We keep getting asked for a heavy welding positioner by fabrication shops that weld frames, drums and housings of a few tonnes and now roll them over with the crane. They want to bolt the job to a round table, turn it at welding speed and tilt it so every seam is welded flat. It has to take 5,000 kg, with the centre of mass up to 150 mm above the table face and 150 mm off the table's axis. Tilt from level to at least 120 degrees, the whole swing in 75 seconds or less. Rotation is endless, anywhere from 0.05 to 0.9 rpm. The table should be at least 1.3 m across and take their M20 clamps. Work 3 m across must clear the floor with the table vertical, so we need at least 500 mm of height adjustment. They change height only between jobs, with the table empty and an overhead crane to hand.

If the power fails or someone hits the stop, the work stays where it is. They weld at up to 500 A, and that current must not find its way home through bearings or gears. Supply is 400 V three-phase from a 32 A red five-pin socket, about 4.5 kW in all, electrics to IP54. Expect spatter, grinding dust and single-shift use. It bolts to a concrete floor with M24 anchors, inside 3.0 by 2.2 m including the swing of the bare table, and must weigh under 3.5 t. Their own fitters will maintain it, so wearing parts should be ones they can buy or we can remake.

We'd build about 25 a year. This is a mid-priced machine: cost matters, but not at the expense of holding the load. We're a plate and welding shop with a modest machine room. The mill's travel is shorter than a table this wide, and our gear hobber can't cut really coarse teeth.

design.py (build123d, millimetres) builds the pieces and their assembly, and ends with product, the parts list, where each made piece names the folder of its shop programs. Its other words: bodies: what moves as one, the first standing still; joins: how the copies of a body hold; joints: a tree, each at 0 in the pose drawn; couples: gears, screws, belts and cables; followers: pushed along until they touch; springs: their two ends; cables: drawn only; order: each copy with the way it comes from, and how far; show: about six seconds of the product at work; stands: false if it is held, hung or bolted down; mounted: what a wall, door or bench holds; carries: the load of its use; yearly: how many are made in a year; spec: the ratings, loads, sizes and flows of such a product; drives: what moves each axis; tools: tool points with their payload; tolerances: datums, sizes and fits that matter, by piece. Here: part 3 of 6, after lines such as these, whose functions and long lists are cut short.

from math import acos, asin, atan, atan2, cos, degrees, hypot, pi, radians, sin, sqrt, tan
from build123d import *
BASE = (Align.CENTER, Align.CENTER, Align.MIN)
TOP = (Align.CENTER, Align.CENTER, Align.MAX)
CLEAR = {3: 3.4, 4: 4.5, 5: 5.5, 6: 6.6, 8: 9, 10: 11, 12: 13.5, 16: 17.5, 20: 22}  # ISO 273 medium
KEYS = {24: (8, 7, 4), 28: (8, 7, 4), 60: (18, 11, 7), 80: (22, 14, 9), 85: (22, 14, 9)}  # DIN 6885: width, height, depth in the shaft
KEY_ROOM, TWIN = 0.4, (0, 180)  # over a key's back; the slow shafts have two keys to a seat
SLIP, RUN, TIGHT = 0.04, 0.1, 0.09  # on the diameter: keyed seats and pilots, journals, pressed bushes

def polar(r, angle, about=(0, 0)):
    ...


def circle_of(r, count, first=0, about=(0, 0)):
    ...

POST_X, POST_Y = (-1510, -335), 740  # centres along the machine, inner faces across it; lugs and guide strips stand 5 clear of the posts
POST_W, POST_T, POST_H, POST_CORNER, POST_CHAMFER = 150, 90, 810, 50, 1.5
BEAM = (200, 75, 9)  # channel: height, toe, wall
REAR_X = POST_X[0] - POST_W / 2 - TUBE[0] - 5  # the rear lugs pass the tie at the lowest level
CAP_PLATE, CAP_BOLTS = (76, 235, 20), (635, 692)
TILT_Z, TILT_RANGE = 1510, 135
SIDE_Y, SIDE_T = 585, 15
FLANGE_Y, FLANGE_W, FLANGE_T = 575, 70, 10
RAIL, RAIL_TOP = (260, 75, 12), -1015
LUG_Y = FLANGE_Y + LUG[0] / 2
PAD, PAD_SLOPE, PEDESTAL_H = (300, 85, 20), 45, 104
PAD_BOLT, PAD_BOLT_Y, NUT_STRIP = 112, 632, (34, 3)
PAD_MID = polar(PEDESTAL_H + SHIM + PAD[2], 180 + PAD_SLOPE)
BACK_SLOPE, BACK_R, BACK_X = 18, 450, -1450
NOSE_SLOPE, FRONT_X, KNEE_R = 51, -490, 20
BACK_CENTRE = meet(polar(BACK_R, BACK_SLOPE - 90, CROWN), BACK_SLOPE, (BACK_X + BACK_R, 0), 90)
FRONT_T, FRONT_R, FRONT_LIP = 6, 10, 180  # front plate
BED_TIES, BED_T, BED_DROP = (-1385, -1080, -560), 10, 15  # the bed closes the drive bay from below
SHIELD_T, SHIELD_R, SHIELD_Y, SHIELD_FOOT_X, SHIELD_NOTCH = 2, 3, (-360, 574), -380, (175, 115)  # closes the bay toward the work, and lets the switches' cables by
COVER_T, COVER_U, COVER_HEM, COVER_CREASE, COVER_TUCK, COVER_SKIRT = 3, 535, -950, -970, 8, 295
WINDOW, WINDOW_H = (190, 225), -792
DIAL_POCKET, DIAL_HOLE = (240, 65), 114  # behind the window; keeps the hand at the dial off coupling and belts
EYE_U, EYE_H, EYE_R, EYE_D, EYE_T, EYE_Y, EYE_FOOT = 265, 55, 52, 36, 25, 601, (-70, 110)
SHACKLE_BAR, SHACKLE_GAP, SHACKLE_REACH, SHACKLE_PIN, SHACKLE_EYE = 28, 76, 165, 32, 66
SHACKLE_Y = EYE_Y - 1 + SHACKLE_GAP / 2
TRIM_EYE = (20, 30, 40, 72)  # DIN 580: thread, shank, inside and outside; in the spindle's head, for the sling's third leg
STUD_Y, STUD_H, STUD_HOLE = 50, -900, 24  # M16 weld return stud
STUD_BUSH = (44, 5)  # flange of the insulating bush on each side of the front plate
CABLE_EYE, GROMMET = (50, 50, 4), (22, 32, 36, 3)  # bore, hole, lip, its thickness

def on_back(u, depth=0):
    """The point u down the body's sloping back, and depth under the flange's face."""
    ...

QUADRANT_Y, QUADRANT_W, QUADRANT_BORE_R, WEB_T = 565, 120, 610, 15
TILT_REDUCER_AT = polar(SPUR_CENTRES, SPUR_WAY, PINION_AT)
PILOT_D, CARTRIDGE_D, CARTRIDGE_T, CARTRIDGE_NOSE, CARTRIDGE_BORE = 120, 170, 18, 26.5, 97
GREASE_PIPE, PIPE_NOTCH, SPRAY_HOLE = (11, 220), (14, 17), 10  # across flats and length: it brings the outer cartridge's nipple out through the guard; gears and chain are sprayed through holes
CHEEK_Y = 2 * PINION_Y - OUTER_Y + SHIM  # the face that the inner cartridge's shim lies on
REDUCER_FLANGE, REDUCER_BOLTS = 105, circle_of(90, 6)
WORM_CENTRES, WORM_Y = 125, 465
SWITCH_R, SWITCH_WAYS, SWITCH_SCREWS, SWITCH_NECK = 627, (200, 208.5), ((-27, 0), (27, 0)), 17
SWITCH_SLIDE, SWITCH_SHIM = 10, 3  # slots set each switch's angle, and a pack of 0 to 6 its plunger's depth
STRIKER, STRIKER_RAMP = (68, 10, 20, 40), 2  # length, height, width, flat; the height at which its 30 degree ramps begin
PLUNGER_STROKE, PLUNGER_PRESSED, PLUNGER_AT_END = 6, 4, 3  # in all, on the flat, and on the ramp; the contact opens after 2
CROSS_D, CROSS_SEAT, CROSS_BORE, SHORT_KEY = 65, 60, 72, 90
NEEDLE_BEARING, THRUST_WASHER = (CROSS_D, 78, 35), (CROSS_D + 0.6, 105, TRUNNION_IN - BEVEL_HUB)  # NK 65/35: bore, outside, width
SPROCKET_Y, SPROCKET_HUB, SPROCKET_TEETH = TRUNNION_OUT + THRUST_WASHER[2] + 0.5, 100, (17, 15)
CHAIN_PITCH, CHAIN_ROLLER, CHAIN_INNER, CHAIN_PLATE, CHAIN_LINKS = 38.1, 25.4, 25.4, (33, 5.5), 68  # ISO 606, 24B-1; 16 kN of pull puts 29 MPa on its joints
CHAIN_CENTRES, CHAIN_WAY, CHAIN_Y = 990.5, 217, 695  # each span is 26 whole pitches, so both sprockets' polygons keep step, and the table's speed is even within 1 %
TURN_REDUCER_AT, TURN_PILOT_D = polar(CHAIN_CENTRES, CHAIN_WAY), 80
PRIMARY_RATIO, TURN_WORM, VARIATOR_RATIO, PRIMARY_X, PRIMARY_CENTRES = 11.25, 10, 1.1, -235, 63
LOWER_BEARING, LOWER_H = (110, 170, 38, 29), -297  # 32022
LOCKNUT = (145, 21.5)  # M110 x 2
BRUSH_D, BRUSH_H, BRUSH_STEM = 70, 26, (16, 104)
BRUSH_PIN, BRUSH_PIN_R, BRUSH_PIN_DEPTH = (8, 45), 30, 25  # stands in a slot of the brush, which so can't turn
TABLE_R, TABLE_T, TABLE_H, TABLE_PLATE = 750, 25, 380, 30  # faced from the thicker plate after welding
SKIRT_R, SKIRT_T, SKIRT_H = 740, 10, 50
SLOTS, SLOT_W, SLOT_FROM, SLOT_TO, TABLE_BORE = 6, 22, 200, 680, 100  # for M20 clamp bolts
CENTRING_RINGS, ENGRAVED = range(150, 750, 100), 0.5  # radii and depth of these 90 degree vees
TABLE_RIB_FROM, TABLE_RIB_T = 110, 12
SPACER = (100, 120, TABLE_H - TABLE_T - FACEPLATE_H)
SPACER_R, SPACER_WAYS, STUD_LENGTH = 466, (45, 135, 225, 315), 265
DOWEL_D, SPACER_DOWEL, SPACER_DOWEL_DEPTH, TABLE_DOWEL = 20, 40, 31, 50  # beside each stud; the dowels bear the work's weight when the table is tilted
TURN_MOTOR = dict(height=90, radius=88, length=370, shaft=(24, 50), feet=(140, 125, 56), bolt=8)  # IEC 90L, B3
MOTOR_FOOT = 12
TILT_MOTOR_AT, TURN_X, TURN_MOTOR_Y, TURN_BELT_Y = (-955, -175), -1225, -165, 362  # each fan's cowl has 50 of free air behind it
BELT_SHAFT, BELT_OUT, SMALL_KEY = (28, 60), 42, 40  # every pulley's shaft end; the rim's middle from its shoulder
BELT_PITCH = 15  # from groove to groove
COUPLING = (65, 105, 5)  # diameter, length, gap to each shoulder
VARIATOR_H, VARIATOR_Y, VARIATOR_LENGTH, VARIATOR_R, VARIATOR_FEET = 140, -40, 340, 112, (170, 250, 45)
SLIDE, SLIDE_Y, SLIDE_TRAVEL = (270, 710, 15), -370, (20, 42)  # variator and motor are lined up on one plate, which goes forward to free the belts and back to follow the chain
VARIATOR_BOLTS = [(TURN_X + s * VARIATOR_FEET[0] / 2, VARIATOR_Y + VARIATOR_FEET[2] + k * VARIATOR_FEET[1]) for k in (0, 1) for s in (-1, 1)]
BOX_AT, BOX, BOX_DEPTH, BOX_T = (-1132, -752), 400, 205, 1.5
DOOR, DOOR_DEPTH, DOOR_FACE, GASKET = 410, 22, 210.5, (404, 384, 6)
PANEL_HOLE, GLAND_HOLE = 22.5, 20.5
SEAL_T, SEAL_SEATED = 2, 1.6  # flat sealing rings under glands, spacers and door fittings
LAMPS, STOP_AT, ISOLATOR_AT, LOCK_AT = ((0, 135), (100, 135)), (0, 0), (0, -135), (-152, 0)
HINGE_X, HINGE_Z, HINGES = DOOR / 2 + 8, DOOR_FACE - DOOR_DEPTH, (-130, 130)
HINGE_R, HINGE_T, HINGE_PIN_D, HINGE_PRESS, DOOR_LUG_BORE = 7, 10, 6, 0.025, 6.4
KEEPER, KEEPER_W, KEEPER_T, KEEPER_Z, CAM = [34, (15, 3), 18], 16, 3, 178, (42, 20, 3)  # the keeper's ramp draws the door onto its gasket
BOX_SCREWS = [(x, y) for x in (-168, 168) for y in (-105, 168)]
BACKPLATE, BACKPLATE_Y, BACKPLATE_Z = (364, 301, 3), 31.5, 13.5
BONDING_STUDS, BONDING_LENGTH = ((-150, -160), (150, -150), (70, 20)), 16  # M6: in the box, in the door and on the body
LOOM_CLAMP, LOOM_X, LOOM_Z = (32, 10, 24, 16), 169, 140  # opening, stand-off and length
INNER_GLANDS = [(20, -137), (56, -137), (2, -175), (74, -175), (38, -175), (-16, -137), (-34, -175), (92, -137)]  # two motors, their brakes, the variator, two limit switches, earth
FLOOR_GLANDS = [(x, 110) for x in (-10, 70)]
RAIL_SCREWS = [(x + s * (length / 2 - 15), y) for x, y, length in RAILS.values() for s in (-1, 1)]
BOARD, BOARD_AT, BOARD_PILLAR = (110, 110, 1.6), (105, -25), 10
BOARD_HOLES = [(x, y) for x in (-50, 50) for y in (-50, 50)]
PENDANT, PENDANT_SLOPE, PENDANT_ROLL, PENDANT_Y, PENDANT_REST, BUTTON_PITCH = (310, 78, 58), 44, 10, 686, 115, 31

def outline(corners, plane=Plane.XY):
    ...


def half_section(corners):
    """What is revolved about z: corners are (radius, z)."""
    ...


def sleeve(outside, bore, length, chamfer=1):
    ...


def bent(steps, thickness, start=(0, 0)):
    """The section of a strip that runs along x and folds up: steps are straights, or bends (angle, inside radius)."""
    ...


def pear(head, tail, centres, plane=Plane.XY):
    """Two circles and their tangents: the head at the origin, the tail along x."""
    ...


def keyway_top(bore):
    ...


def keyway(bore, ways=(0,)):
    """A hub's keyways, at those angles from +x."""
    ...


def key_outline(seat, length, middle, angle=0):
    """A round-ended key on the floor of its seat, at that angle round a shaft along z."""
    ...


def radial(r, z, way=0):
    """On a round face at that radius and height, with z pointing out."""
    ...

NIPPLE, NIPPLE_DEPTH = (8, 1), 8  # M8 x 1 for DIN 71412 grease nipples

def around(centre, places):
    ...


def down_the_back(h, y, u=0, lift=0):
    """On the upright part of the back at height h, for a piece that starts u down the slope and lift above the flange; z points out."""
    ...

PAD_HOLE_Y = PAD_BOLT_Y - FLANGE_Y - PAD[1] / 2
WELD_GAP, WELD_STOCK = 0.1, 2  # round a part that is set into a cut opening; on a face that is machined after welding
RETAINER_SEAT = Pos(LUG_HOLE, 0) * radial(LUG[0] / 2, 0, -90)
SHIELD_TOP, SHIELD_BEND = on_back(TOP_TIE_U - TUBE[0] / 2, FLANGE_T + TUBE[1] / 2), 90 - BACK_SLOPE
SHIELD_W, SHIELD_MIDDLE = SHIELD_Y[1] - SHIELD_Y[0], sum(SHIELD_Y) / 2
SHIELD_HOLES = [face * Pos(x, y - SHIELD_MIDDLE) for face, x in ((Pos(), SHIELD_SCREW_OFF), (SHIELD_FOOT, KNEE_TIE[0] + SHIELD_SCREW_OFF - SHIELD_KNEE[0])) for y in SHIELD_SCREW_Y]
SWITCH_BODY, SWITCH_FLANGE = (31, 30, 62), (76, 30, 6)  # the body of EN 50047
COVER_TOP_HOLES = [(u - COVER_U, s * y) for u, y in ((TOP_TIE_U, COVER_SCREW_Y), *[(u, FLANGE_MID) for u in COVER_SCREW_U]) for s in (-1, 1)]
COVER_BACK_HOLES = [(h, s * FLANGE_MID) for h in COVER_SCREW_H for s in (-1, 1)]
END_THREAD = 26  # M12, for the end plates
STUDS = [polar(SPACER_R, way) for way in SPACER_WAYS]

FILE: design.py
def make_table_spacer():
    with BuildPart() as piece:
        Box(*SPACER, align=BASE)
        Hole(CLEAR[20] / 2)
        with Locations((0, SPACER_DOWEL)):
            Hole(DOWEL_D / 2, SPACER_DOWEL_DEPTH)
    return piece.part


def make_table():
    with BuildPart() as piece:
        with BuildSketch():
            Circle(TABLE_R)
            Circle(TABLE_BORE / 2, mode=Mode.SUBTRACT)
            with PolarLocations((SLOT_FROM + SLOT_TO) / 2, SLOTS):
                SlotCenterToCenter(SLOT_TO - SLOT_FROM, SLOT_W, mode=Mode.SUBTRACT)
        extrude(amount=TABLE_T)
        for r in CENTRING_RINGS:
            revolve(half_section([(r - ENGRAVED, TABLE_T), (r, TABLE_T - ENGRAVED), (r + ENGRAVED, TABLE_T)]), Axis.Z, mode=Mode.SUBTRACT)
        with Locations(*STUDS):
            Hole(20 / 2)
    return piece.part


SKIRT_SWEEP = 359.9


def make_table_skirt():
    with BuildPart() as piece:
        extrude(bent([(SKIRT_SWEEP, SKIRT_R - SKIRT_T)], SKIRT_T), SKIRT_H / 2, both=True)
    return piece.part


def make_table_rib():
    reach = SKIRT_R - SKIRT_T - WELD_GAP
    with BuildPart() as piece:
        extrude(outline([(TABLE_RIB_FROM, 0), (reach, 0), (reach, SKIRT_H - 2, 10), (TABLE_RIB_FROM, SKIRT_H - 2)]), TABLE_RIB_T, dir=(0, 0, 1))
    return piece.part


# ---- Control box

PAN_RELIEF, PAN_GAP = 0.5, 0.2  # at the corners of a folded pan


def pan(size, depth):
    """A square sheet with four sides folded up."""
    flat = size / 2 - 2 * BOX_T
    with BuildPart() as wall:
        extrude(bent([PAN_RELIEF, (90, BOX_T), PAN_RELIEF], BOX_T, (flat - PAN_RELIEF, 0)), flat - PAN_RELIEF, both=True)
        with Locations((size / 2 - BOX_T / 2, 0, 2 * BOX_T + PAN_RELIEF)):
            Box(BOX_T, size - 2 * (BOX_T + PAN_GAP), depth - 2 * BOX_T - PAN_RELIEF, align=BASE)
    with BuildPart() as piece:
        Box(2 * (flat - PAN_RELIEF), 2 * (flat - PAN_RELIEF), BOX_T, align=BASE)
        with PolarLocations(0, 4):
            add(wall.part)
    return piece.part


BOX_HOLES = [(CLEAR[8], p) for p in BOX_SCREWS] + [(GLAND_HOLE, p) for p in INNER_GLANDS]


def make_control_box():
    with BuildPart() as piece:
        add(pan(BOX, BOX_DEPTH))
        for d, place in BOX_HOLES:
            with Locations(place):
                Hole(d / 2, 2 * BOX_T)
        with Locations(*[Pos(x, -BOX / 2, z) * Rot(90, 0, 0) for x, z in FLOOR_GLANDS]):
            Hole(GLAND_HOLE / 2, 2 * BOX_T)
    return piece.part


DOOR_HOLES = [(x, -y) for x, y in (*LAMPS, STOP_AT, ISOLATOR_AT, LOCK_AT)]  # the door lies face down


def make_door():
    with BuildPart() as piece:
        add(pan(DOOR, DOOR_DEPTH))
        with Locations(*DOOR_HOLES):
            Hole(PANEL_HOLE / 2, 2 * BOX_T)
    return piece.part


def make_dial_pocket():
    with BuildPart() as piece:
        add(pan(*DIAL_POCKET))
        Hole(DIAL_HOLE / 2, 2 * BOX_T)
    return piece.part


def make_door_gasket():
    with BuildPart() as piece:
        with BuildSketch():
            RectangleRounded(GASKET[0], GASKET[0], 2)
            RectangleRounded(GASKET[1], GASKET[1], 4, mode=Mode.SUBTRACT)
        extrude(amount=GASKET[2])
    return piece.part


def hinge_lug(wall, side, bore):
    """The pin is the origin; the foot is welded to a wall at that distance, before or behind it."""
    with BuildPart() as piece:
        with BuildSketch() as sketch:
            Circle(HINGE_R)
            with Locations((-wall, side * 9.5)):
                Rectangle(wall + 2, 14, align=(Align.MIN, Align.CENTER))
            fillet(sketch.vertices().filter_by(lambda v: abs(hypot(v.X, v.Y) - HINGE_R) < 0.01 and v.Y * side > 1), 0.8)
        extrude(amount=HINGE_T)
        Hole(bore / 2)
    return piece.part


def make_box_lug():
    return hinge_lug(HINGE_X - BOX / 2, 1, HINGE_PIN_D)


def make_door_lug():
    return hinge_lug(HINGE_X - DOOR / 2, -1, DOOR_LUG_BORE)


HINGE_PIN = [(0, -2 * HINGE_T - 3), ((HINGE_PIN_D + HINGE_PRESS) / 2, -2 * HINGE_T - 3, 0.8), ((HINGE_PIN_D + HINGE_PRESS) / 2, 0), (5, 0, 0.2), (5, 3, 0.8), (0, 3)]


def make_hinge_pin():
    with BuildPart() as piece:
        revolve(half_section(HINGE_PIN), Axis.Z)
    return piece.part


def make_keeper():
    with BuildPart() as piece:
        extrude(bent(KEEPER, KEEPER_T), KEEPER_W / 2, both=True)
    return piece.part


CAM_SQUARE = 8


def make_lock_cam():
    with BuildPart() as piece:
        with BuildSketch():
            with Locations((CAM[1] / 4 - CAM[0] / 2, 0)):
                RectangleRounded(CAM[0] + CAM[1] / 2, CAM[1], 6)
            Rectangle(CAM_SQUARE + 0.2, CAM_SQUARE + 0.2, mode=Mode.SUBTRACT)
        extrude(amount=CAM[2])
    return piece.part


BACKPLATE_TAPS = {4: RAIL_SCREWS, 3: around(BOARD_AT, BOARD_HOLES)}


def make_backplate():
    with BuildPart() as piece:
        with BuildSketch():
            with Locations((0, BACKPLATE_Y)):
                RectangleRounded(*BACKPLATE[:2], 5)
        extrude(amount=BACKPLATE[2])
        for d, places in ((CLEAR[8], BOX_SCREWS), *BACKPLATE_TAPS.items()):
            with Locations(*places):
                Hole(d / 2)
    return piece.part


SPACER_LENGTH, SPACER_RECESS = BACKPLATE_Z - BOX_T, 15
PLATE_SPACER = [(CLEAR[8] / 2, 0), (10, 0), (10, SPACER_LENGTH), (SPACER_RECESS / 2, SPACER_LENGTH), (SPACER_RECESS / 2, SPACER_LENGTH - SEAL_SEATED), (CLEAR[8] / 2, SPACER_LENGTH - SEAL_SEATED)]


def make_backplate_spacer():
    with BuildPart() as piece:
        revolve(half_section(PLATE_SPACER), Axis.Z)
    return piece.part


def make_interlock_board():
    with BuildPart() as piece:
        Box(*BOARD, align=BASE)
        with Locations(*BOARD_HOLES):
            Hole(3.2 / 2)
    return piece.part


# ---- Standard parts

HEX = {6: (10, 4, 5.2), 8: (13, 5.3, 6.8), 10: (16, 6.4, 8.4), 12: (18, 7.5, 10.8), 16: (24, 10, 14.8), 20: (30, 12.5, 18)}  # across flats, head, nut
WASHERS = {5: (5.3, 10, 1), 8: (8.4, 16, 1.6), 10: (10.5, 20, 2), 12: (13, 24, 2.5), 16: (17, 30, 3), 20: (21, 37, 3)}
THIN_NUT = {10: 5, 16: 8}


def hexagon(across, z=0):
    with BuildSketch(Plane.XY.offset(z)) as sketch:
        RegularPolygon(across / 2, 6, major_radius=False)
    return sketch.sketch


def turned(corners):
    with BuildPart() as piece:
        revolve(half_section(corners), Axis.Z)
    return piece.part


def make_hex_bolt(d, length):
    with BuildPart() as piece:
        extrude(hexagon(HEX[d][0]), HEX[d][1])
        Cylinder(d / 2, length, align=TOP)
    return piece.part


def socket_screw(d, length, head, top, key):
    with BuildPart() as piece:
        revolve(half_section([(0, -length), (d / 2, -length, d / 12), *head, (0, top)]), Axis.Z)
        extrude(hexagon(key, top), -key * 0.55, mode=Mode.SUBTRACT)
    return piece.part


def make_cap_screw(d, length):
    r = {5: 8.5, 8: 13, 10: 16, 12: 18, 20: 30}[d] / 2
    return socket_screw(d, length, [(d / 2, 0), (r, 0), (r, d, d / 10)], d, 0.8 * d)


def make_countersunk_screw(length):
    return socket_screw(12, length, [(6, -7.44), (13.44, 0)], 0, 8)


def make_button_screw(length):
    return socket_screw(8, length, [(4, 0), (7, 0), (7, 0.7), (5.5, 3), (3.2, 4.4)], 4.4, 5)


def make_pan_screw(d, length):
    r, height = {3: (2.8, 2.4), 4: (4, 3.1)}[d]
    return turned([(0, -length), (d / 2, -length), (d / 2, 0), (r, 0), (r, height, d / 3), (0, height)])


def make_set_screw(d, length):
    return socket_screw(d, length, [(d / 2, 0)], 0, d / 2)


def ring_nut(d, across, height):
    with BuildPart() as piece:
        extrude(hexagon(across), height)
        Hole(d / 2)
    return piece.part


def make_nut(d):
    return ring_nut(d, HEX[d][0], HEX[d][2])


def make_lock_nut(d):
    across, _, height = HEX[d]
    with BuildPart() as piece:
        extrude(hexagon(across), height)
        Cylinder(0.47 * across, height + 0.3 * d, align=BASE)
        Hole(d / 2)
    return piece.part


def washer(bore, outside, thickness):
    with BuildPart() as piece:
        Cylinder(outside / 2, thickness, align=BASE)
        Hole(bore / 2)
    return piece.part


def make_dowel(d, length):
    return turned([(0, 0), (d / 2, 0, d / 10), (d / 2, length, d / 10), (0, length)])


def make_table_stud():
    return turned([(0, 0), (10, 0), (10, -STUD_LENGTH, 0.6), (0, -STUD_LENGTH)])


def make_key(seat, length):
    """Lies on z = 0, along x."""
    with BuildPart() as piece:
        with BuildSketch():
            SlotOverall(length - 0.2, KEYS[seat][0])
        extrude(amount=KEYS[seat][1])
    return piece.part


def make_grease_nipple():
    with BuildPart() as piece:
        revolve(half_section([(0, -6), (4, -6), (4, 4), (2.4, 7), (3.3, 9.5), (2.2, 12), (0, 12)]), Axis.Z)
        extrude(hexagon(9), 4)
        Hole(1)
    return piece.part


def make_grease_pipe():
    across, length = GREASE_PIPE
    with BuildPart() as piece:
        extrude(hexagon(across), length)
        Cylinder(NIPPLE[0] / 2, 6, align=TOP)
        Hole(1.5)
        with Locations((0, 0, length)):
            Hole(NIPPLE[0] / 2, NIPPLE_DEPTH)
    return piece.part


def make_trim_eye():
    d, shank, inside, outside = TRIM_EYE
    with BuildPart() as piece:
        revolve(half_section([(0, -shank), (d / 2, -shank, 1), (d / 2, 0), (inside / 2, 0), (inside / 2, 6), (12, 14), (0, 14)]), Axis.Z)
        with Locations(Pos(0, 0, outside / 2 + 1) * Rot(90, 0, 0)):
            Torus((outside + inside) / 4, (outside - inside) / 4)
    return piece.part


def make_needle_bearing():
    """The outer ring with its needles, which run on the shaft's hardened skin."""
    bore, outside, width = NEEDLE_BEARING
    return turned(sleeve(outside, bore, width))


def bearing_cup(bore, outside, width, cup):
    """The back face lies on z = 0."""
    r = outside / 2
    return turned([(r - 13, 0), (r, 0, 2), (r, cup, 0.5), (r - 4, cup)])


def bearing_cone(bore, outside, width, cup):
    """The inner ring with its rollers."""
    r, race = bore / 2, lambda z: outside / 2 - 13.03 + 9 * z / cup
    return turned([(r, 0, 1), (r + 9, 0), (r + 9, 3), (race(3), 3), (race(cup), cup), (r + 19, cup + 3), (r + 19, width), (r, width, 2)])


def lip_seal(bore, outside, width):
    a, b = bore / 2, outside / 2
    return turned([(b, 0), (b, width, 0.5), (a + 1.5, width), (a, 4), (a + 1, 1), (a + 3.5, 1), (a + 3.5, width - 3), (b - 2, width - 3), (b - 2, 0)])


def make_spindle_locknut():
    """Its nose bears on the inner ring alone, and its own screw locks it on the thread."""
    bore, r, width = LOWER_BEARING[0] / 2, LOCKNUT[0] / 2, LOCKNUT[1]
    with BuildPart() as piece:
        revolve(half_section([(bore, 0, 1), (r - 6, 0), (r - 6, 5), (r, 5, 1), (r, width, 1), (bore, width, 1)]), Axis.Z)
        with Locations(radial(r, width - 7, 45)):
            Hole(2.5, 4)
        with PolarLocations(LOCKNUT[0] / 2, 4):
            Box(10, 12, LOCKNUT[1], align=BASE, mode=Mode.SUBTRACT)
    return piece.part


def make_earth_brush():
    with BuildPart() as piece:
        revolve(half_section([(0, 0), (BRUSH_D / 2, 0, 1), (BRUSH_D / 2, -BRUSH_H), (BRUSH_STEM[0] / 2, -BRUSH_H), (BRUSH_STEM[0] / 2, -BRUSH_H - BRUSH_STEM[1], 1), (0, -BRUSH_H - BRUSH_STEM[1])]), Axis.Z)
        with BuildSketch():
            with Locations((BRUSH_D / 2, 0)):
                SlotCenterToCenter(BRUSH_D - 2 * BRUSH_PIN_R + 1, BRUSH_PIN[0] + 0.5)
        extrude(amount=-BRUSH_H, mode=Mode.SUBTRACT)
    return piece.part


CABLE_LUG = (4, 75, 20)  # palm, reach, barrel; for 120 mm2


def make_cable_lug():
    palm, reach, barrel = CABLE_LUG
    with BuildPart() as piece:
        with Locations((8, 0)):
            Box(50, 30, palm, align=BASE)
        Hole(8.5)
        with Locations(radial(30, barrel / 2)):
            Cylinder(barrel / 2, reach - 30, align=BASE)
    return piece.part


def make_shackle_bow():
    """The pin's axis is z."""
    half, bar = (SHACKLE_GAP + SHACKLE_BAR) / 2, SHACKLE_BAR / 2 - 0.5
    with BuildPart() as piece:
        with BuildLine(Plane.XZ):
            Line((0, half), (SHACKLE_REACH - half, half))
            ThreePointArc((SHACKLE_REACH - half, half), (SHACKLE_REACH, 0), (SHACKLE_REACH - half, -half))
            Line((SHACKLE_REACH - half, -half), (0, -half))
        with BuildSketch(Plane((0, 0, half), z_dir=(1, 0, 0))):
            Circle(bar)
        sweep()
        with Locations((0, 0, half), (0, 0, -half)):
            Cylinder(SHACKLE_EYE / 2, SHACKLE_BAR)
        Hole(SHACKLE_PIN / 2)
    return piece.part


def make_shackle_pin():
    half = SHACKLE_GAP / 2 + SHACKLE_BAR
    with BuildPart() as piece:
        revolve(half_section([(0, -half), (SHACKLE_PIN / 2, -half, 2), (SHACKLE_PIN / 2, half), (29, half), (29, half + 6, 2), (0, half + 6)]), Axis.Z)
        extrude(hexagon(46, half + 6), 22)
        with Locations((0, 0, half + 28)):
            Hole(8, 12)
    return piece.part


GLAND_HEIGHT = 26


def cable_entry():
    """The head of an M20 gland; motors, brake, variator and limit switches come with their own."""
    with BuildPart() as piece:
        revolve(half_section([(0, 0), (12, 0), (12, GLAND_HEIGHT, 3), (0, GLAND_HEIGHT)]), Axis.Z)
        extrude(hexagon(25), 5)
    return piece.part


# ---- Bought drives

def shaft_end(d, length):
    """A keyed shaft end from a shoulder at z = 0."""
    with BuildPart() as piece:
        revolve(half_section([(0, 0), (d / 2, 0), (d / 2, length, 1), (0, length)]), Axis.Z)
        extrude(key_outline(d, SMALL_KEY, length / 2), d, mode=Mode.SUBTRACT)
    return piece.part


def motor_entries(radius, feet, **_):
    """On the face of the terminal box that looks along the shaft."""
    return [Pos(x, radius + 14, 25 - feet[2]) for x in (-32, 0, 32)]


def motor_frame(height, radius, length, shaft, feet, bolt):
    """The shaft's shoulder is the origin, and the feet are at -y; the brake and its fan lie under the cowl."""
    across, along, first = feet
    core, stack = radius / 2, length * 0.6
    with BuildPart() as piece:
        revolve(half_section([(0, -length), (radius - 2, -length, 18), (radius - 2, -stack), (radius - 13, -stack), (radius - 13, -12, 10), (35, -12), (35, -1), (17.6, -1), (17.6, -40), (core + 0.5, -40), (core + 0.5, 20 - stack),
                              (17.6, 20 - stack), (17.6, -stack - 30), (core + 20, -stack - 30), (core + 20, -stack - 45), (17.6, -stack - 45), (17.6, 30 - length), (0, 30 - length)]), Axis.Z)
        with Locations(*[Rot(0, 0, a) * Pos(radius - 8, 0, -30) for a in range(-30, 211, 15) if abs(a - 90) > 25]):
            Box(16, 3, stack - 30, align=TOP)
        with Locations((0, radius + 8, -first - 25)):
            Box(100, 56, 100)
        with Locations(*motor_entries(radius, feet)):
            add(cable_entry())
        with Locations(*[(s * (across / 2 - 5), MOTOR_FOOT / 2 - height, -first - along / 2) for s in (-1, 1)]):
            Box(44, MOTOR_FOOT, along + 32)
        with Locations(*[(s * (across / 2 - 24), 22 - height, -first - along / 2) for s in (-1, 1)]):
            Box(8, 44, along + 32)
        with Locations(*[Pos(s * across / 2, -height, -first - k * along) * Rot(90, 0, 0) for s in (-1, 1) for k in (0, 1)]):
            Hole(bolt / 2 + 1, MOTOR_FOOT)
    return piece.part


def motor_rotor(height, radius, length, shaft, feet, bolt):
    core, stack = radius / 2, length * 0.6
    with BuildPart() as piece:
        revolve(half_section([(0, 0), (17.5, 0), (17.5, -40.5), (core, -40.5), (core, 20.5 - stack), (17.5, 20.5 - stack), (17.5, -stack - 30.5), (core + 18, -stack - 30.5), (core + 18, -stack - 44.5),
                              (17.5, -stack - 44.5), (17.5, 32 - length), (0, 32 - length)]), Axis.Z)
        add(shaft_end(*shaft))
    return piece.part


WORM_IN = SIDE_Y - WORM_Y  # from the mounting face to the worm
WORM_WHEEL, WORM_R, CASE_R, CASE_FRONT = 101, 23.5, 150, 138
REDUCER_THREAD, OUTPUT_R = 24, 35

def worm_case(side, pilot):
    """The output's axis meets the mounting face at the origin; side is +1 on the left."""
    inward = lambda y, x=0, z=0: Pos(x, -side * y, z) * Rot(90 * side, 0, 0)
    worm = Pos(0, -side * WORM_IN, -WORM_CENTRES)
    with BuildPart() as piece:
        with Locations(inward(0)):
            add(turned([(0, -12), (pilot / 2 - SLIP, -12, 1), (pilot / 2 - SLIP, 0), (REDUCER_FLANGE, 0), (REDUCER_FLANGE, 30), (80, 34), (80, 55), (CASE_R, 65, 8), (CASE_R, 2 * WORM_IN - 65, 8), (80, 2 * WORM_IN - 55), (80, 2 * WORM_IN - 30, 3), (0, 2 * WORM_IN - 30)]))
        with Locations(worm * Pos((CASE_FRONT - CASE_R) / 2, 0, 15)):
            Box(CASE_FRONT + CASE_R, 104, 140)
        with Locations(*[worm * Pos((CASE_FRONT - CASE_R) / 2, 0, z) for z in (-48, -28, -8, 12)]):
            Box(CASE_FRONT + CASE_R - 30, 132, 5)
        with Locations(inward(WORM_IN, 0, CASE_R)):
            Box(30, 30, 30)  # filler and breather
        with Locations(inward(WORM_IN)):
            Cylinder(WORM_WHEEL + 8, 51, mode=Mode.SUBTRACT)
        with Locations(inward(-12)):
            Cylinder(OUTPUT_R + 0.05, 2 * WORM_IN - 30, align=BASE, mode=Mode.SUBTRACT)
        with Locations(*[inward(0, x, z) for x, z in REDUCER_BOLTS]):
            Cylinder(6, REDUCER_THREAD, align=BASE, mode=Mode.SUBTRACT)
        with Locations(worm * Rot(0, 90, 0)):
            Cylinder(WORM_R + 4, 131, mode=Mode.SUBTRACT)
    return piece.part


def reducer_output(shoulder, seat, length, key):
    """From the mounting face along z, with its worm wheel."""
    with BuildPart() as piece:
        revolve(half_section([(0, 45 - 2 * WORM_IN), (OUTPUT_R, 45 - 2 * WORM_IN), (OUTPUT_R, -WORM_IN - 25), (WORM_WHEEL, -WORM_IN - 25, 4), (WORM_WHEEL, 25 - WORM_IN, 4), (OUTPUT_R, 25 - WORM_IN), (OUTPUT_R, shoulder),
                              ((seat - SLIP) / 2, shoulder), ((seat - SLIP) / 2, shoulder + length - 1, 1), (0, shoulder + length - 1)]), Axis.Z)
        for angle in TWIN:
            extrude(key_outline(seat, key, shoulder + length / 2, angle), seat, mode=Mode.SUBTRACT)
        with Locations((0, 0, shoulder + length - 1)):
            Hole(6, END_THREAD)
    return piece.part


TILT_INPUT = TILT_REDUCER_AT[0] - TILT_MOTOR_AT[0]  # from the worm's middle to its shoulder
SPUR_KEY = 63
TILT_BRAKE = (65, 60)  # radius and length
TILT_BRAKE_ENTRY = Pos(CASE_FRONT + TILT_BRAKE[1] / 2, WORM_IN + TILT_BRAKE[0] - 2, -WORM_CENTRES) * Rot(-90, 0, 0)


def make_tilt_reducer():
    """Its worm runs back once it turns, so a brake on the worm's free end holds the work, whatever becomes of the belts."""
    with BuildPart() as piece:
        add(worm_case(-1, PILOT_D))
        with Locations(Pos(CASE_FRONT, WORM_IN, -WORM_CENTRES) * Rot(0, 90, 0)):
            Cylinder(*TILT_BRAKE, align=BASE)
        with Locations(TILT_BRAKE_ENTRY):
            add(cable_entry())
        with Locations(Pos(0, WORM_IN, -WORM_CENTRES) * Rot(0, -90, 0) * Pos(0, 0, CASE_R)):
            Cylinder(45, TILT_INPUT - CASE_R - 1, align=BASE)
        with Locations(Pos(120, WORM_IN, -WORM_CENTRES) * Rot(0, -90, 0)):
            Cylinder(17.55, TILT_INPUT + 120, align=BASE, mode=Mode.SUBTRACT)
    return piece.part


def make_tilt_worm():
    with BuildPart() as piece:
        revolve(half_section([(0, 0), (17.5, 0), (17.5, 65 - TILT_INPUT), (WORM_R, 65 - TILT_INPUT), (WORM_R, -65 - TILT_INPUT), (17.5, -65 - TILT_INPUT), (17.5, -118 - TILT_INPUT), (0, -118 - TILT_INPUT)]), Axis.Z)
        add(shaft_end(*BELT_SHAFT))
    return piece.part


PRIMARY_IN = WORM_Y - TURN_BELT_Y - BELT_OUT  # from the first box's middle to its input's shoulder
PRIMARY_AT, PRIMARY_WHEEL = (PRIMARY_X, -WORM_IN, -WORM_CENTRES - PRIMARY_CENTRES), 39
WORM_SHAFT = Pos(0, -WORM_IN, -WORM_CENTRES) * Rot(0, 90, 0)
BRAKE = (50, 48)  # radius and length
BRAKE_ENTRY = Pos(PRIMARY_AT) * Pos(0, PRIMARY_IN + BRAKE[1] / 2, 2 - BRAKE[0]) * Rot(180, 0, 0)


def make_rotation_reducer():
    """A finned bevel-helical box on the end of the upright worm box. Its brake holds the table, which would creep through the variator's oil."""
    with BuildPart() as piece:
        add(worm_case(1, TURN_PILOT_D))
        with Locations(Pos(-CASE_R, -WORM_IN, -WORM_CENTRES) * Rot(0, -90, 0)):
            Cylinder(48, 40, align=BASE)
        with Locations((PRIMARY_X, -WORM_IN, -WORM_CENTRES - 20)):
            Box(100, 2 * PRIMARY_IN - 2, 170)
            with GridLocations(16, 1, 6, 1):
                Box(4, 2 * PRIMARY_IN - 20, 200)
        with Locations(BRAKE_ENTRY):
            add(cable_entry())
        with Locations(Pos(PRIMARY_AT) * Rot(90, 0, 0)):
            with Locations((0, 0, 1 - PRIMARY_IN)):
                Cylinder(*BRAKE, align=TOP)
            Cylinder(WORM_R + 4, 61, mode=Mode.SUBTRACT)
            with Locations((0, 0, -52)):
                Cylinder(17.55, 52 + PRIMARY_IN, align=BASE, mode=Mode.SUBTRACT)
        with Locations(WORM_SHAFT * Pos(0, 0, PRIMARY_X)):
            Cylinder(PRIMARY_WHEEL + 4, 29, mode=Mode.SUBTRACT)
            with Locations((0, 0, -42)):
                Cylinder(17.55, 162 - PRIMARY_X, align=BASE, mode=Mode.SUBTRACT)
    return piece.part


def make_rotation_worm_shaft():
    """With the first box's last wheel."""
    with BuildPart() as piece:
        revolve(half_section([(0, 118), (17.5, 118), (17.5, 65), (WORM_R, 65), (WORM_R, -65), (17.5, -65), (17.5, PRIMARY_X + 14), (PRIMARY_WHEEL, PRIMARY_X + 14, 2), (PRIMARY_WHEEL, PRIMARY_X - 14, 2),
                              (17.5, PRIMARY_X - 14), (17.5, PRIMARY_X - 40), (0, PRIMARY_X - 40)]), Axis.Z)
    return piece.part


def make_rotation_input_shaft():
    with BuildPart() as piece:
        revolve(half_section([(0, 0), (17.5, 0), (17.5, 30 - PRIMARY_IN), (WORM_R, 30 - PRIMARY_IN), (WORM_R, -30 - PRIMARY_IN), (17.5, -30 - PRIMARY_IN), (17.5, -50 - PRIMARY_IN), (0, -50 - PRIMARY_IN)]), Axis.Z)
        add(shaft_end(*BELT_SHAFT))
    return piece.part


VARIATOR_IN, VARIATOR_OUT = TURN_MOTOR_Y + COUPLING[1] + 2 * COUPLING[2], TURN_BELT_Y - BELT_OUT  # its two shoulders
VARIATOR_MID, VARIATOR_FOOT = VARIATOR_Y + VARIATOR_LENGTH / 2, 14
DIAL_AT = (-175, 0, WINDOW_H - RAIL_TOP + BED_DROP - SLIDE[2] - VARIATOR_H)
CONTROL_ENTRY = Pos(DIAL_AT) * Pos(85, -35, 0) * Rot(90, 0, 0)


def make_variator():
    """Its axis is y, at the origin's height."""
    end, r = VARIATOR_Y + VARIATOR_LENGTH, VARIATOR_R
    with BuildPart() as piece:
        with Locations(Rot(-90, 0, 0)):
            add(turned([(17.55, VARIATOR_IN + 1), (45, VARIATOR_IN + 1), (45, VARIATOR_Y), (r, VARIATOR_Y, 30), (r, end, 30), (45, end), (45, VARIATOR_OUT - 1), (17.55, VARIATOR_OUT - 1),
                        (17.55, VARIATOR_MID + 101), (76, VARIATOR_MID + 101), (76, VARIATOR_MID - 101), (17.55, VARIATOR_MID - 101)]))
        with Locations((0, VARIATOR_MID, -VARIATOR_H)):
            Box(VARIATOR_FEET[0] + 36, VARIATOR_FEET[1] + 36, VARIATOR_FOOT, align=BASE)
            Box(120, VARIATOR_FEET[1], VARIATOR_H - 85, align=BASE)
        with Locations(Pos(DIAL_AT) * Rot(0, 90, 0)):
            Cylinder(38, 128, align=BASE)  # its remote control
        with Locations(CONTROL_ENTRY):
            add(cable_entry())
        with Locations(*[(x - TURN_X, y, -VARIATOR_H) for x, y in VARIATOR_BOLTS]):
            Hole(6, VARIATOR_FOOT)
    return piece.part


def variator_rotor(shaft, reach):
    """The pump's or the motor's piston block, reach behind its shoulder."""
    with BuildPart() as piece:
        revolve(half_section([(0, 0), (17.5, 0), (17.5, 100.5 - reach), (70, 100.5 - reach), (70, 0.2 - reach), (0, 0.2 - reach)]), Axis.Z)
        add(shaft_end(*shaft))
    return piece.part


def make_variator_dial():
    return turned([(0, 0), (46, 0), (46, 12, 3), (20, 12), (20, 24, 3), (0, 24)])


GROOVE = (11, 19, 2.75, 11)  # ISO 4183 SPA: pitch width, half angle, above and below the pitch line
PULLEY_W, PULLEY_HUB, SET_SCREW = 35, (56, 18), 10
GROOVES = (BELT_OUT - BELT_PITCH / 2, BELT_OUT + BELT_PITCH / 2)


def groove_half(above):
    return GROOVE[0] / 2 + above * tan(radians(GROOVE[1]))


def make_pulley(diameter):
    """Placed from its shaft's shoulder."""
    r, top, low = diameter / 2, GROOVE[2], -GROOVE[3]
    near, far = BELT_OUT - PULLEY_W / 2, BELT_OUT + PULLEY_W / 2
    web = [(r - 22, far), (r - 25, far - 20), (PULLEY_HUB[0] / 2, far - 20), (PULLEY_HUB[0] / 2, far)] if diameter > 150 else []
    grooves = [(r + above, z + s * groove_half(above)) for z in GROOVES for above, s in ((top, -1), (low, -1), (low, 1), (top, 1))]
    with BuildPart() as piece:
        revolve(half_section([(BELT_SHAFT[0] / 2, near - PULLEY_HUB[1], 1), (PULLEY_HUB[0] / 2, near - PULLEY_HUB[1]), (PULLEY_HUB[0] / 2, near), (r + top, near), *grooves, (r + top, far), *web, (BELT_SHAFT[0] / 2, far, 1)]), Axis.Z)
        extrude(keyway(BELT_SHAFT[0]), far, mode=Mode.SUBTRACT)
        with Locations(radial(PULLEY_HUB[0] / 2, near - PULLEY_HUB[1] / 2)):
            Hole(4, PULLEY_HUB[0] / 2)
    return piece.part


def make_belt(head, tail, centres):
    """Pitch diameters; the head is at the origin, and the tail along x."""
    path = pear(head / 2, tail / 2, centres).wire()
    with BuildPart() as piece:
        sweep(outline([(-head / 2 - above, s * groove_half(above)) for above, s in ((2.75, -1), (2.75, 1), (-6, 1), (-6, -1))], Plane.XZ), path)
    return piece.part


COUPLING_SCREWS = (20, COUPLING[1] - 20)


def make_coupling():
    diameter, length, _ = COUPLING
    bore = TURN_MOTOR["shaft"][0]
    with BuildPart() as piece:
        revolve(half_section([(bore / 2, 0, 1), (diameter / 2 - 5, 0), (diameter / 2 - 5, 32), (diameter / 2, 36), (diameter / 2, length - 36), (diameter / 2 - 5, length - 32), (diameter / 2 - 5, length), (bore / 2, length, 1)]), Axis.Z)
        extrude(keyway(bore), length, mode=Mode.SUBTRACT)
        with Locations(*[radial(diameter / 2, z) for z in COUPLING_SCREWS]):
            Hole(4, diameter / 2)
    return piece.part


def pitch_radius(teeth):
    return CHAIN_PITCH / 2 / sin(pi / teeth)


def make_sprocket(teeth):
    """A roller's seat lies on +x."""
    r, width, seat = pitch_radius(teeth), 0.95 * CHAIN_INNER, 0.505 * CHAIN_ROLLER
    with BuildSketch() as gap:
        with BuildLine():
            first, last = polar(seat, 114), polar(seat, 246)
            ThreePointArc(first, (-seat, 0), last)
            Polyline(first, polar(22, 24, first), polar(22, -24, last), last)
        make_face()
    with BuildPart() as piece:
        with BuildSketch(Plane.XY.offset(CHAIN_Y - SPROCKET_Y)):
            Circle(r + 11)
            with PolarLocations(r, teeth):
                add(gap.sketch, mode=Mode.SUBTRACT)
            Circle(40, mode=Mode.SUBTRACT)
        extrude(amount=width / 2, both=True)
        revolve(half_section(sleeve(110, CROSS_SEAT, SPROCKET_HUB)), Axis.Z)
        extrude(keyway(CROSS_SEAT, TWIN), SPROCKET_HUB, mode=Mode.SUBTRACT)
    return piece.part


def chain_pins(first):
    """The pins of a chain with its head at the origin and its tail along x, and the angle of a seat at the tail; first is that of a seat at the head."""
    head, tail = map(pitch_radius, SPROCKET_TEETH)
    touch = degrees(acos((head - tail) / CHAIN_CENTRES))
    on_head, on_tail = SPROCKET_TEETH[0] * (1 - touch / 180), SPROCKET_TEETH[1] * touch / 180
    run = (CHAIN_LINKS - on_head - on_tail) / 2
    start, pins, seat = (first - touch) * SPROCKET_TEETH[0] / 360 % 1, [], None
    between = lambda a, b, share: (a[0] + (b[0] - a[0]) * share, a[1] + (b[1] - a[1]) * share)
    for n in (start + k for k in range(CHAIN_LINKS)):
        if n < on_head:
            pins.append(polar(head, touch + n * 360 / SPROCKET_TEETH[0]))
        elif n < on_head + run:
            pins.append(between(polar(head, -touch), polar(tail, -touch, (CHAIN_CENTRES, 0)), (n - on_head) / run))
        elif n < on_head + run + on_tail:
            seat = (n - on_head - run) * 360 / SPROCKET_TEETH[1] - touch
            pins.append(polar(tail, seat, (CHAIN_CENTRES, 0)))
        else:
            pins.append(between(polar(tail, touch, (CHAIN_CENTRES, 0)), polar(head, touch), (n - on_head - run - on_tail) / run))
    return pins, seat


def make_chain(first):
    pins = chain_pins(first)[0]
    links = [Pos((a[0] + b[0]) / 2, (a[1] + b[1]) / 2) * Rot(0, 0, degrees(atan2(b[1] - a[1], b[0] - a[0]))) for a, b in zip(pins, pins[1:] + pins[:1])]
    height, thickness = CHAIN_PLATE
    with BuildPart() as plate:
        with BuildSketch():
            SlotCenterToCenter(CHAIN_PITCH, height)
        extrude(amount=thickness / 2, both=True)
    with BuildPart() as piece:
        with Locations(*[link * Pos(0, 0, s * ((CHAIN_INNER + thickness) / 2 + (thickness + 0.2) * (k % 2))) for k, link in enumerate(links) for s in (-1, 1)]):
            add(plate.part)
        with Locations(*pins):
            Cylinder(CHAIN_ROLLER / 2, CHAIN_INNER + 3 * thickness)
    return piece.part


# ---- Bought electrics

PLUNGER_OUT = QUADRANT_Y - QUADRANT_W - STRIKER[1] - CHEEK_Y + SWITCH_SHIM + PLUNGER_PRESSED  # the roller's reach when it is free
SWITCH_ENTRY = Pos(0, 0, -SWITCH_BODY[2]) * Rot(180, 0, 0)


def make_limit_switch():
    with BuildPart() as piece:
        Box(*SWITCH_FLANGE, align=TOP)
        Box(*SWITCH_BODY, align=TOP)
        with Locations(SWITCH_ENTRY):
            add(cable_entry())
        Cylinder(SWITCH_NECK / 2 - 0.3, 10, align=BASE)
        Cylinder(5.05, 10, align=BASE, mode=Mode.SUBTRACT)
        Cylinder(5.05, 10, align=TOP, mode=Mode.SUBTRACT)
        with Locations((0, 0, -10)):
            Cylinder(7, 3 + PLUNGER_STROKE, align=TOP, mode=Mode.SUBTRACT)
        with BuildSketch():
            with Locations(*SWITCH_SCREWS):
                SlotCenterToCenter(SWITCH_SLIDE, CLEAR[5])
        extrude(amount=-SWITCH_FLANGE[2], mode=Mode.SUBTRACT)
    return piece.part


def make_switch_plunger():
    with BuildPart() as piece:
        revolve(half_section([(0, -13), (6.8, -13), (6.8, -10), (5, -10), (5, PLUNGER_OUT - 6), (0, PLUNGER_OUT - 6)]), Axis.Z)
        with Locations(Pos(0, 0, PLUNGER_OUT - 6) * Rot(90, 0, 0)):
            Cylinder(6, 5)
    return piece.part


GLAND_THREAD, PANEL_THREAD, PANEL_NUT = 12, 14, 6


def make_gland(cable):
    """Its seal is drawn closed on the cable."""
    with BuildPart() as piece:
        add(cable_entry())
        Cylinder(10, GLAND_THREAD, align=TOP)
        Hole(cable / 2 + 0.1)
    return piece.part


def panel_fitting(front, back):
    """A 22 mm fitting: its front's corners above the door's face, and its block behind the thread."""
    return turned([(0, -back), (9.5, -back), (9.5, -PANEL_THREAD), (11, -PANEL_THREAD), (11, 0), *front, (0, front[-1][1])])


def make_stop_button():
    return panel_fitting([(30, 0), (30, 1.5), (14.5, 1.5), (14.5, 16)], 55)


def make_stop_mushroom():
    return turned([(0, 16), (10, 16), (10, 22), (20, 24), (20, 32), (14, 36), (0, 37)])


def make_door_button():
    return panel_fitting([(14.5, 0), (14.5, 12, 2)], 45)


LEGEND_T = 1.5


def make_legend_plate():
    with BuildPart() as piece:
        with Locations((0, 7)):
            Box(30, 44, LEGEND_T, align=BASE)
        Hole(PANEL_HOLE / 2)
    return piece.part


def square_fitting(width, height, thickness, back):
    with BuildPart() as piece:
        with BuildSketch():
            RectangleRounded(width, height, 4)
        extrude(amount=thickness)
        add(panel_fitting([(11, 1)], back))
    return piece.part


def make_isolator_plate():
    return square_fitting(64, 64, 10, PANEL_THREAD + 1)


def make_isolator_knob():
    with BuildPart() as piece:
        revolve(half_section([(0, 10), (25, 10), (24, 20, 2), (0, 20)]), Axis.Z)
        with Locations((0, 0, 20)):
            Box(50, 13, 16, align=BASE)
    return piece.part


def make_isolator():
    with BuildPart() as piece:
        Box(52, 56, 55, align=TOP)
        Hole(11, PANEL_THREAD + 1)
    return piece.part


LOCK_BACK = DOOR_FACE + SEAL_SEATED - KEEPER_Z  # to the cam's seat


def make_lock():
    with BuildPart() as piece:
        add(square_fitting(32, 40, 5, LOCK_BACK - 0.5))
        Hole(6.05)
        Cylinder(8.05, 5, align=BASE, mode=Mode.SUBTRACT)
    return piece.part


def make_lock_spindle():
    with BuildPart() as piece:
        revolve(half_section([(0, 4), (8, 4), (8, 0), (6, 0), (6, -LOCK_BACK), (0, -LOCK_BACK)]), Axis.Z)
        with Locations((0, 0, -LOCK_BACK)):
            Box(CAM_SQUARE, CAM_SQUARE, CAM[2] - 0.2, align=TOP)
            Hole(2.5, 8)
        with Locations((0, 0, 4)):
            Box(3, 10, 4, mode=Mode.SUBTRACT)
    return piece.part


HAT = (35, 27, 7.5, 1)  # EN 60715


def make_din_rail(length):
    wide, narrow, high, t = HAT[0] / 2, HAT[1] / 2, HAT[2], HAT[3]
    half = [(narrow, 0), (narrow, high - t), (wide, high - t), (wide, high), (narrow - t, high), (narrow - t, t)]
    with BuildPart() as piece:
        extrude(outline(half + [(-y, z) for y, z in reversed(half)], Plane.YZ), length / 2, both=True)
        with Locations((15 - length / 2, 0), (length / 2 - 15, 0)):
            Hole(CLEAR[4] / 2)
    return piece.part


def din_unit(width, height, depth, poles):
    """Switchgear whose two catches snap round the rail; a row of terminals stands on each shoulder."""
    wide, high = HAT[0] / 2, HAT[2]
    half = [(wide - 1.5, high), (wide - 1.5, 22), (wide, 22), (wide, high - HAT[3]), (wide - 0.6, high - HAT[3]), (wide + 0.3, 3), (wide + 1.5, 3), (wide + 1.5, 22), (wide + 3, 22), (wide + 3, 3),
            (height / 2, 3), (height / 2, 0.65 * depth), (22.5, 0.65 * depth), (22.5, depth)]
    with BuildPart() as piece:
        extrude(outline(half + [(-y, z) for y, z in reversed(half)], Plane.YZ), width / 2, both=True)
        with Locations((0, 0, 0.65 * depth)):
            with GridLocations(width / poles, height / 2 + 22.5, poles, 2):
                Hole(2.5, 6)
    return piece.part


STUD_FLANGE, STAR_WASHER, EARTH_LUG = 2, (6.4, 11, 0.7), (0.8, 19, 5.5)  # the lug's palm, reach and barrel


def make_bonding_stud():
    return turned([(0, 0), (7, 0), (7, STUD_FLANGE), (3, STUD_FLANGE), (3, BONDING_LENGTH, 0.5), (0, BONDING_LENGTH)])


def make_earth_lug():
    palm, reach, barrel = EARTH_LUG
    with BuildPart() as piece:
        Cylinder(6, palm, align=BASE)
        with Locations((7, 0)):
            Box(10, 4, palm, align=BASE)
        Hole(3.2)
        with Locations(radial(9, barrel / 2)):
            Cylinder(barrel / 2, reach - 9, align=BASE)
    return piece.part


def make_loom_clamp():
    """Its foot lies on z = 0, and the cables run along y."""
    wide, high, stand, length = LOOM_CLAMP
    with BuildPart() as piece:
        Box(28, 28, 2, align=BASE)
        Box(6, length, stand, align=BASE)
        with BuildSketch(Plane.XZ):
            with Locations((0, stand)):
                RectangleRounded(wide + 3, high + 3, 3)
        extrude(amount=length / 2, both=True)
        with Locations((0, 0, stand)):
            Box(wide, length, high, mode=Mode.SUBTRACT)
    return piece.part


def make_grommet():
    bore, hole, lip, thick = GROMMET
    half = CABLE_EYE[2] / 2
    side = [(bore / 2, half + thick, 1), (lip / 2, half + thick, 1.5), (lip / 2, half), (hole / 2, half)]
    return turned(side + [(r, -z, *cut) for r, z, *cut in reversed(side)])


def make_board_pillar():
    with BuildPart() as piece:
        extrude(hexagon(5.5), BOARD_PILLAR)
        Cylinder(1.5, 5, align=TOP)
        with Locations((0, 0, BOARD_PILLAR)):
            Hole(1.5, 6.5)
    return piece.part


SLEEVE = 180
BUTTONS_X = [78 + k * BUTTON_PITCH for k in range(6)]
PENDANT_STOP_X = 28
BUTTON_WELL, HANGER = (198, 34, 6), (42, 40, 5, 25)  # the channel that guards the buttons; the stirrup's width, legs, wire and lean


def make_pendant():
    """Its back lies on z = 0, and its foot at x = 0."""
    length, width, depth = PENDANT
    with BuildPart() as piece:
        Box(length, width, depth, align=(Align.MIN, Align.CENTER, Align.MIN))
        fillet(piece.edges().filter_by(Axis.Z), 14)
        fillet(piece.edges().group_by(Axis.Z)[-1], 9)
        with BuildSketch(Plane.XY.offset(depth / 3)):  # the seam of its two shells
            with Locations((length / 2, 0)):
                Rectangle(length + 2, width + 2)
                RectangleRounded(length - 4, width - 4, 12, mode=Mode.SUBTRACT)
        extrude(amount=3, mode=Mode.SUBTRACT)
        with BuildSketch(Plane.XY.offset(depth)):
            with Locations(((BUTTONS_X[0] + BUTTONS_X[-1]) / 2, 0)):
                RectangleRounded(*BUTTON_WELL[:2], 5)
        extrude(amount=-BUTTON_WELL[2], mode=Mode.SUBTRACT)
    return piece.part


def make_pendant_button():
    return turned([(0, 0), (12, 0), (12, 11, 2), (0, 11)])


def make_pendant_hanger():
    """Its legs stand on z = 0, and it leans toward -x."""
    width, legs, wire, lean = HANGER
    with BuildPart() as piece:
        with BuildLine(Plane.YZ.rotated((0, -lean, 0))) as path:
            Line((-width / 2, -wire), (-width / 2, legs))
            ThreePointArc((-width / 2, legs), (0, legs + width / 2), (width / 2, legs))
            Line((width / 2, legs), (width / 2, -wire))
        with BuildSketch(Plane(path.line @ 0, z_dir=path.line % 0)):
            Circle(wire / 2)
        sweep()
        split(bisect_by=Plane.XY)
    return piece.part


def make_pendant_stop():
    with BuildPart() as piece:
        Box(32, 36, 6, align=BASE)
        fillet(piece.edges().filter_by(Axis.Z), 4)
    return piece.part


def make_pendant_sleeve():
    steps = [p for k in range(4) for p in ((15 - 1.5 * k, 120 + 15 * k), (15 - 1.5 * k, 135 + 15 * k))]
    return turned([(0, 0), (22, 0), (22, 26), (19, 28), (17, 120), *steps, (0, SLEEVE)])


PLUG_LENGTH, PLUG_NOSE = 205, 28.5


def make_plug():
    return turned([(0, 64), (37, 64), (37, 115), (22, 180), (20, 180), (20, PLUG_LENGTH, 4), (0, PLUG_LENGTH)])


def make_plug_ring():
    """IEC 60309, 32 A, 3P + N + E: shroud, pins and bayonet ring."""
    with BuildPart() as piece:
        revolve(half_section([(0, 40), (PLUG_NOSE - 2.5, 40), (PLUG_NOSE - 2.5, 0), (PLUG_NOSE, 0), (PLUG_NOSE, 42), (47, 42, 2), (47, 64, 4), (0, 64)]), Axis.Z)
        with Locations(*[(x, y, 8) for x, y in circle_of(16.5, 5)]):
            Cylinder(3, 32, align=BASE)
        with Locations(*[Rot(0, 0, 30 * k) * Pos(47, 0, 52) for k in range(12)]):
            Box(4, 5, 14)
    return piece.part


# ---- Where the pieces stand

SIDES = (-1, 1)  # right, left
BED_Z = TILT_Z + RAIL_TOP - BED_DROP
SLIDE_Z = BED_Z + SLIDE[2]


def at(x, y, h):
    return Pos(x, y, TILT_Z + h)


def upright(point, y):
    """At a point (x, h) of the side view: the piece's y is up, and its z runs to the right."""
    return at(point[0], y, point[1]) * Rot(90, 0, 0)


def outward(side, point, y):
    """The same, with the piece's z running out to that side from y; on the left its y is down."""
    return at(point[0], side * y, point[1]) * Rot(-90 * side, 0, 0)


def aimed(point, y, x_way, z_way):
    """The piece's x and z lie in the side view, at those angles."""
    return Location(Plane((point[0], y, TILT_Z + point[1]), x_dir=way(x_way), z_dir=way(z_way)))


def way(angle):
    return cos(radians(angle)), 0, sin(radians(angle))


def across(point, lean=0):
    """A section that runs across the machine."""
    return Location(Plane((point[0], 0, TILT_Z + point[1]), x_dir=(0, 1, 0), z_dir=way(lean)))


def back(u, y, lift=0):
    return aimed(on_back(u, -lift), y, 180 + BACK_SLOPE, BACK_SLOPE - 90)


def key_place(seat, middle, angle=0):
    return radial(seat / 2 - KEYS[seat][2], middle, angle)


def set_screw_place(seat, z):
    return radial(keyway_top(seat) - KEY_ROOM + SET_SCREW, z)


def spot(place, *point):
    return [round(v, 2) for v in (place * Pos(*(point or (0, 0, 0)))).position]


AXIS, FLIP, FLOOR = (0, 0), Rot(180, 0, 0), -TILT_Z
CORNERS = [(s, x) for s in SIDES for x in POST_X]
GUSSETS = [(s, x + d * POST_W / 2, d) for s in SIDES for x, d in ((POST_X[0], 1), (POST_X[1], -1), (POST_X[1], 1))]
LUGS = [upright((x, RAIL_TOP - RAIL[0]), s * LUG_Y) * Rot(0, 0, 90) * Rot(180 * POST_X.index(x), 0, 0) for s, x in CORNERS]  # each has its retaining screw toward the rail
GUIDES = [(s, x, d) for s in SIDES for x, d in zip(POST_X, (1, -1))]
RETAINERS = [lug * RETAINER_SEAT for lug in LUGS]
TIE_BOLTS = [Pos(REAR_X + CAP_PLATE[0] / 2, s * y, BEAM[0]) for s in SIDES for y in CAP_BOLTS]
PADS = [aimed(PAD_MID, s * (FLANGE_Y + PAD[1] / 2), PAD_SLOPE - 90 * s, PAD_SLOPE) for s in SIDES]
PAD_BOLTS = [pad * Pos(x, PAD_HOLE_Y, 0) for pad in PADS for x in (-PAD_BOLT, PAD_BOLT)]
PEDESTALS = [outward(s, AXIS, FLANGE_Y) * Rot(0, 0, -90 - s * PAD_SLOPE) for s in SIDES]
COVER_PLACE = back(COVER_U, 0, COVER_T)
COVER_SCREWS = [COVER_PLACE * Pos(x, y) * FLIP for x, y in COVER_TOP_HOLES] + [COVER_PLACE * down_the_back(h, y, COVER_U, COVER_T) for h, y in COVER_BACK_HOLES]
POCKET_FOOT = WINDOW_H - DIAL_POCKET[0] / 2
POCKET_LEAN = degrees(asin((BACK_R - sqrt(BACK_R ** 2 - (POCKET_FOOT + DIAL_POCKET[0] - BACK_CENTRE[1]) ** 2)) / DIAL_POCKET[0]))  # its top meets the cover's curve
SHACKLE_DROP = EYE_H - (EYE_D - SHACKLE_PIN) / 2
SHACKLE_WAY = 180 + BACK_SLOPE + degrees(asin((SHACKLE_DROP - SHACKLE_BAR / 2) / SHACKLE_REACH))
SHACKLES = [upright(on_back(EYE_U, -SHACKLE_DROP), s * SHACKLE_Y) * Rot(0, 0, SHACKLE_WAY) for s in SIDES]
SHIELD_PLACE = aimed(SHIELD_TOP, SHIELD_MIDDLE, -SHIELD_BEND, BACK_SLOPE)
SHIELD_SCREWS = [SHIELD_PLACE * p * Pos(0, 0, SHIELD_T) for p in SHIELD_HOLES]
STUD_FACES = [at(FRONT_X - FRONT_T, STUD_Y, STUD_H) * Rot(0, -90, 0), at(FRONT_X, STUD_Y, STUD_H) * Rot(0, 90, 0)]
STUD_HEAD, EARTH_STUD = (p * Pos(0, 0, STUD_BUSH[1] + WASHERS[16][2]) for p in STUD_FACES)
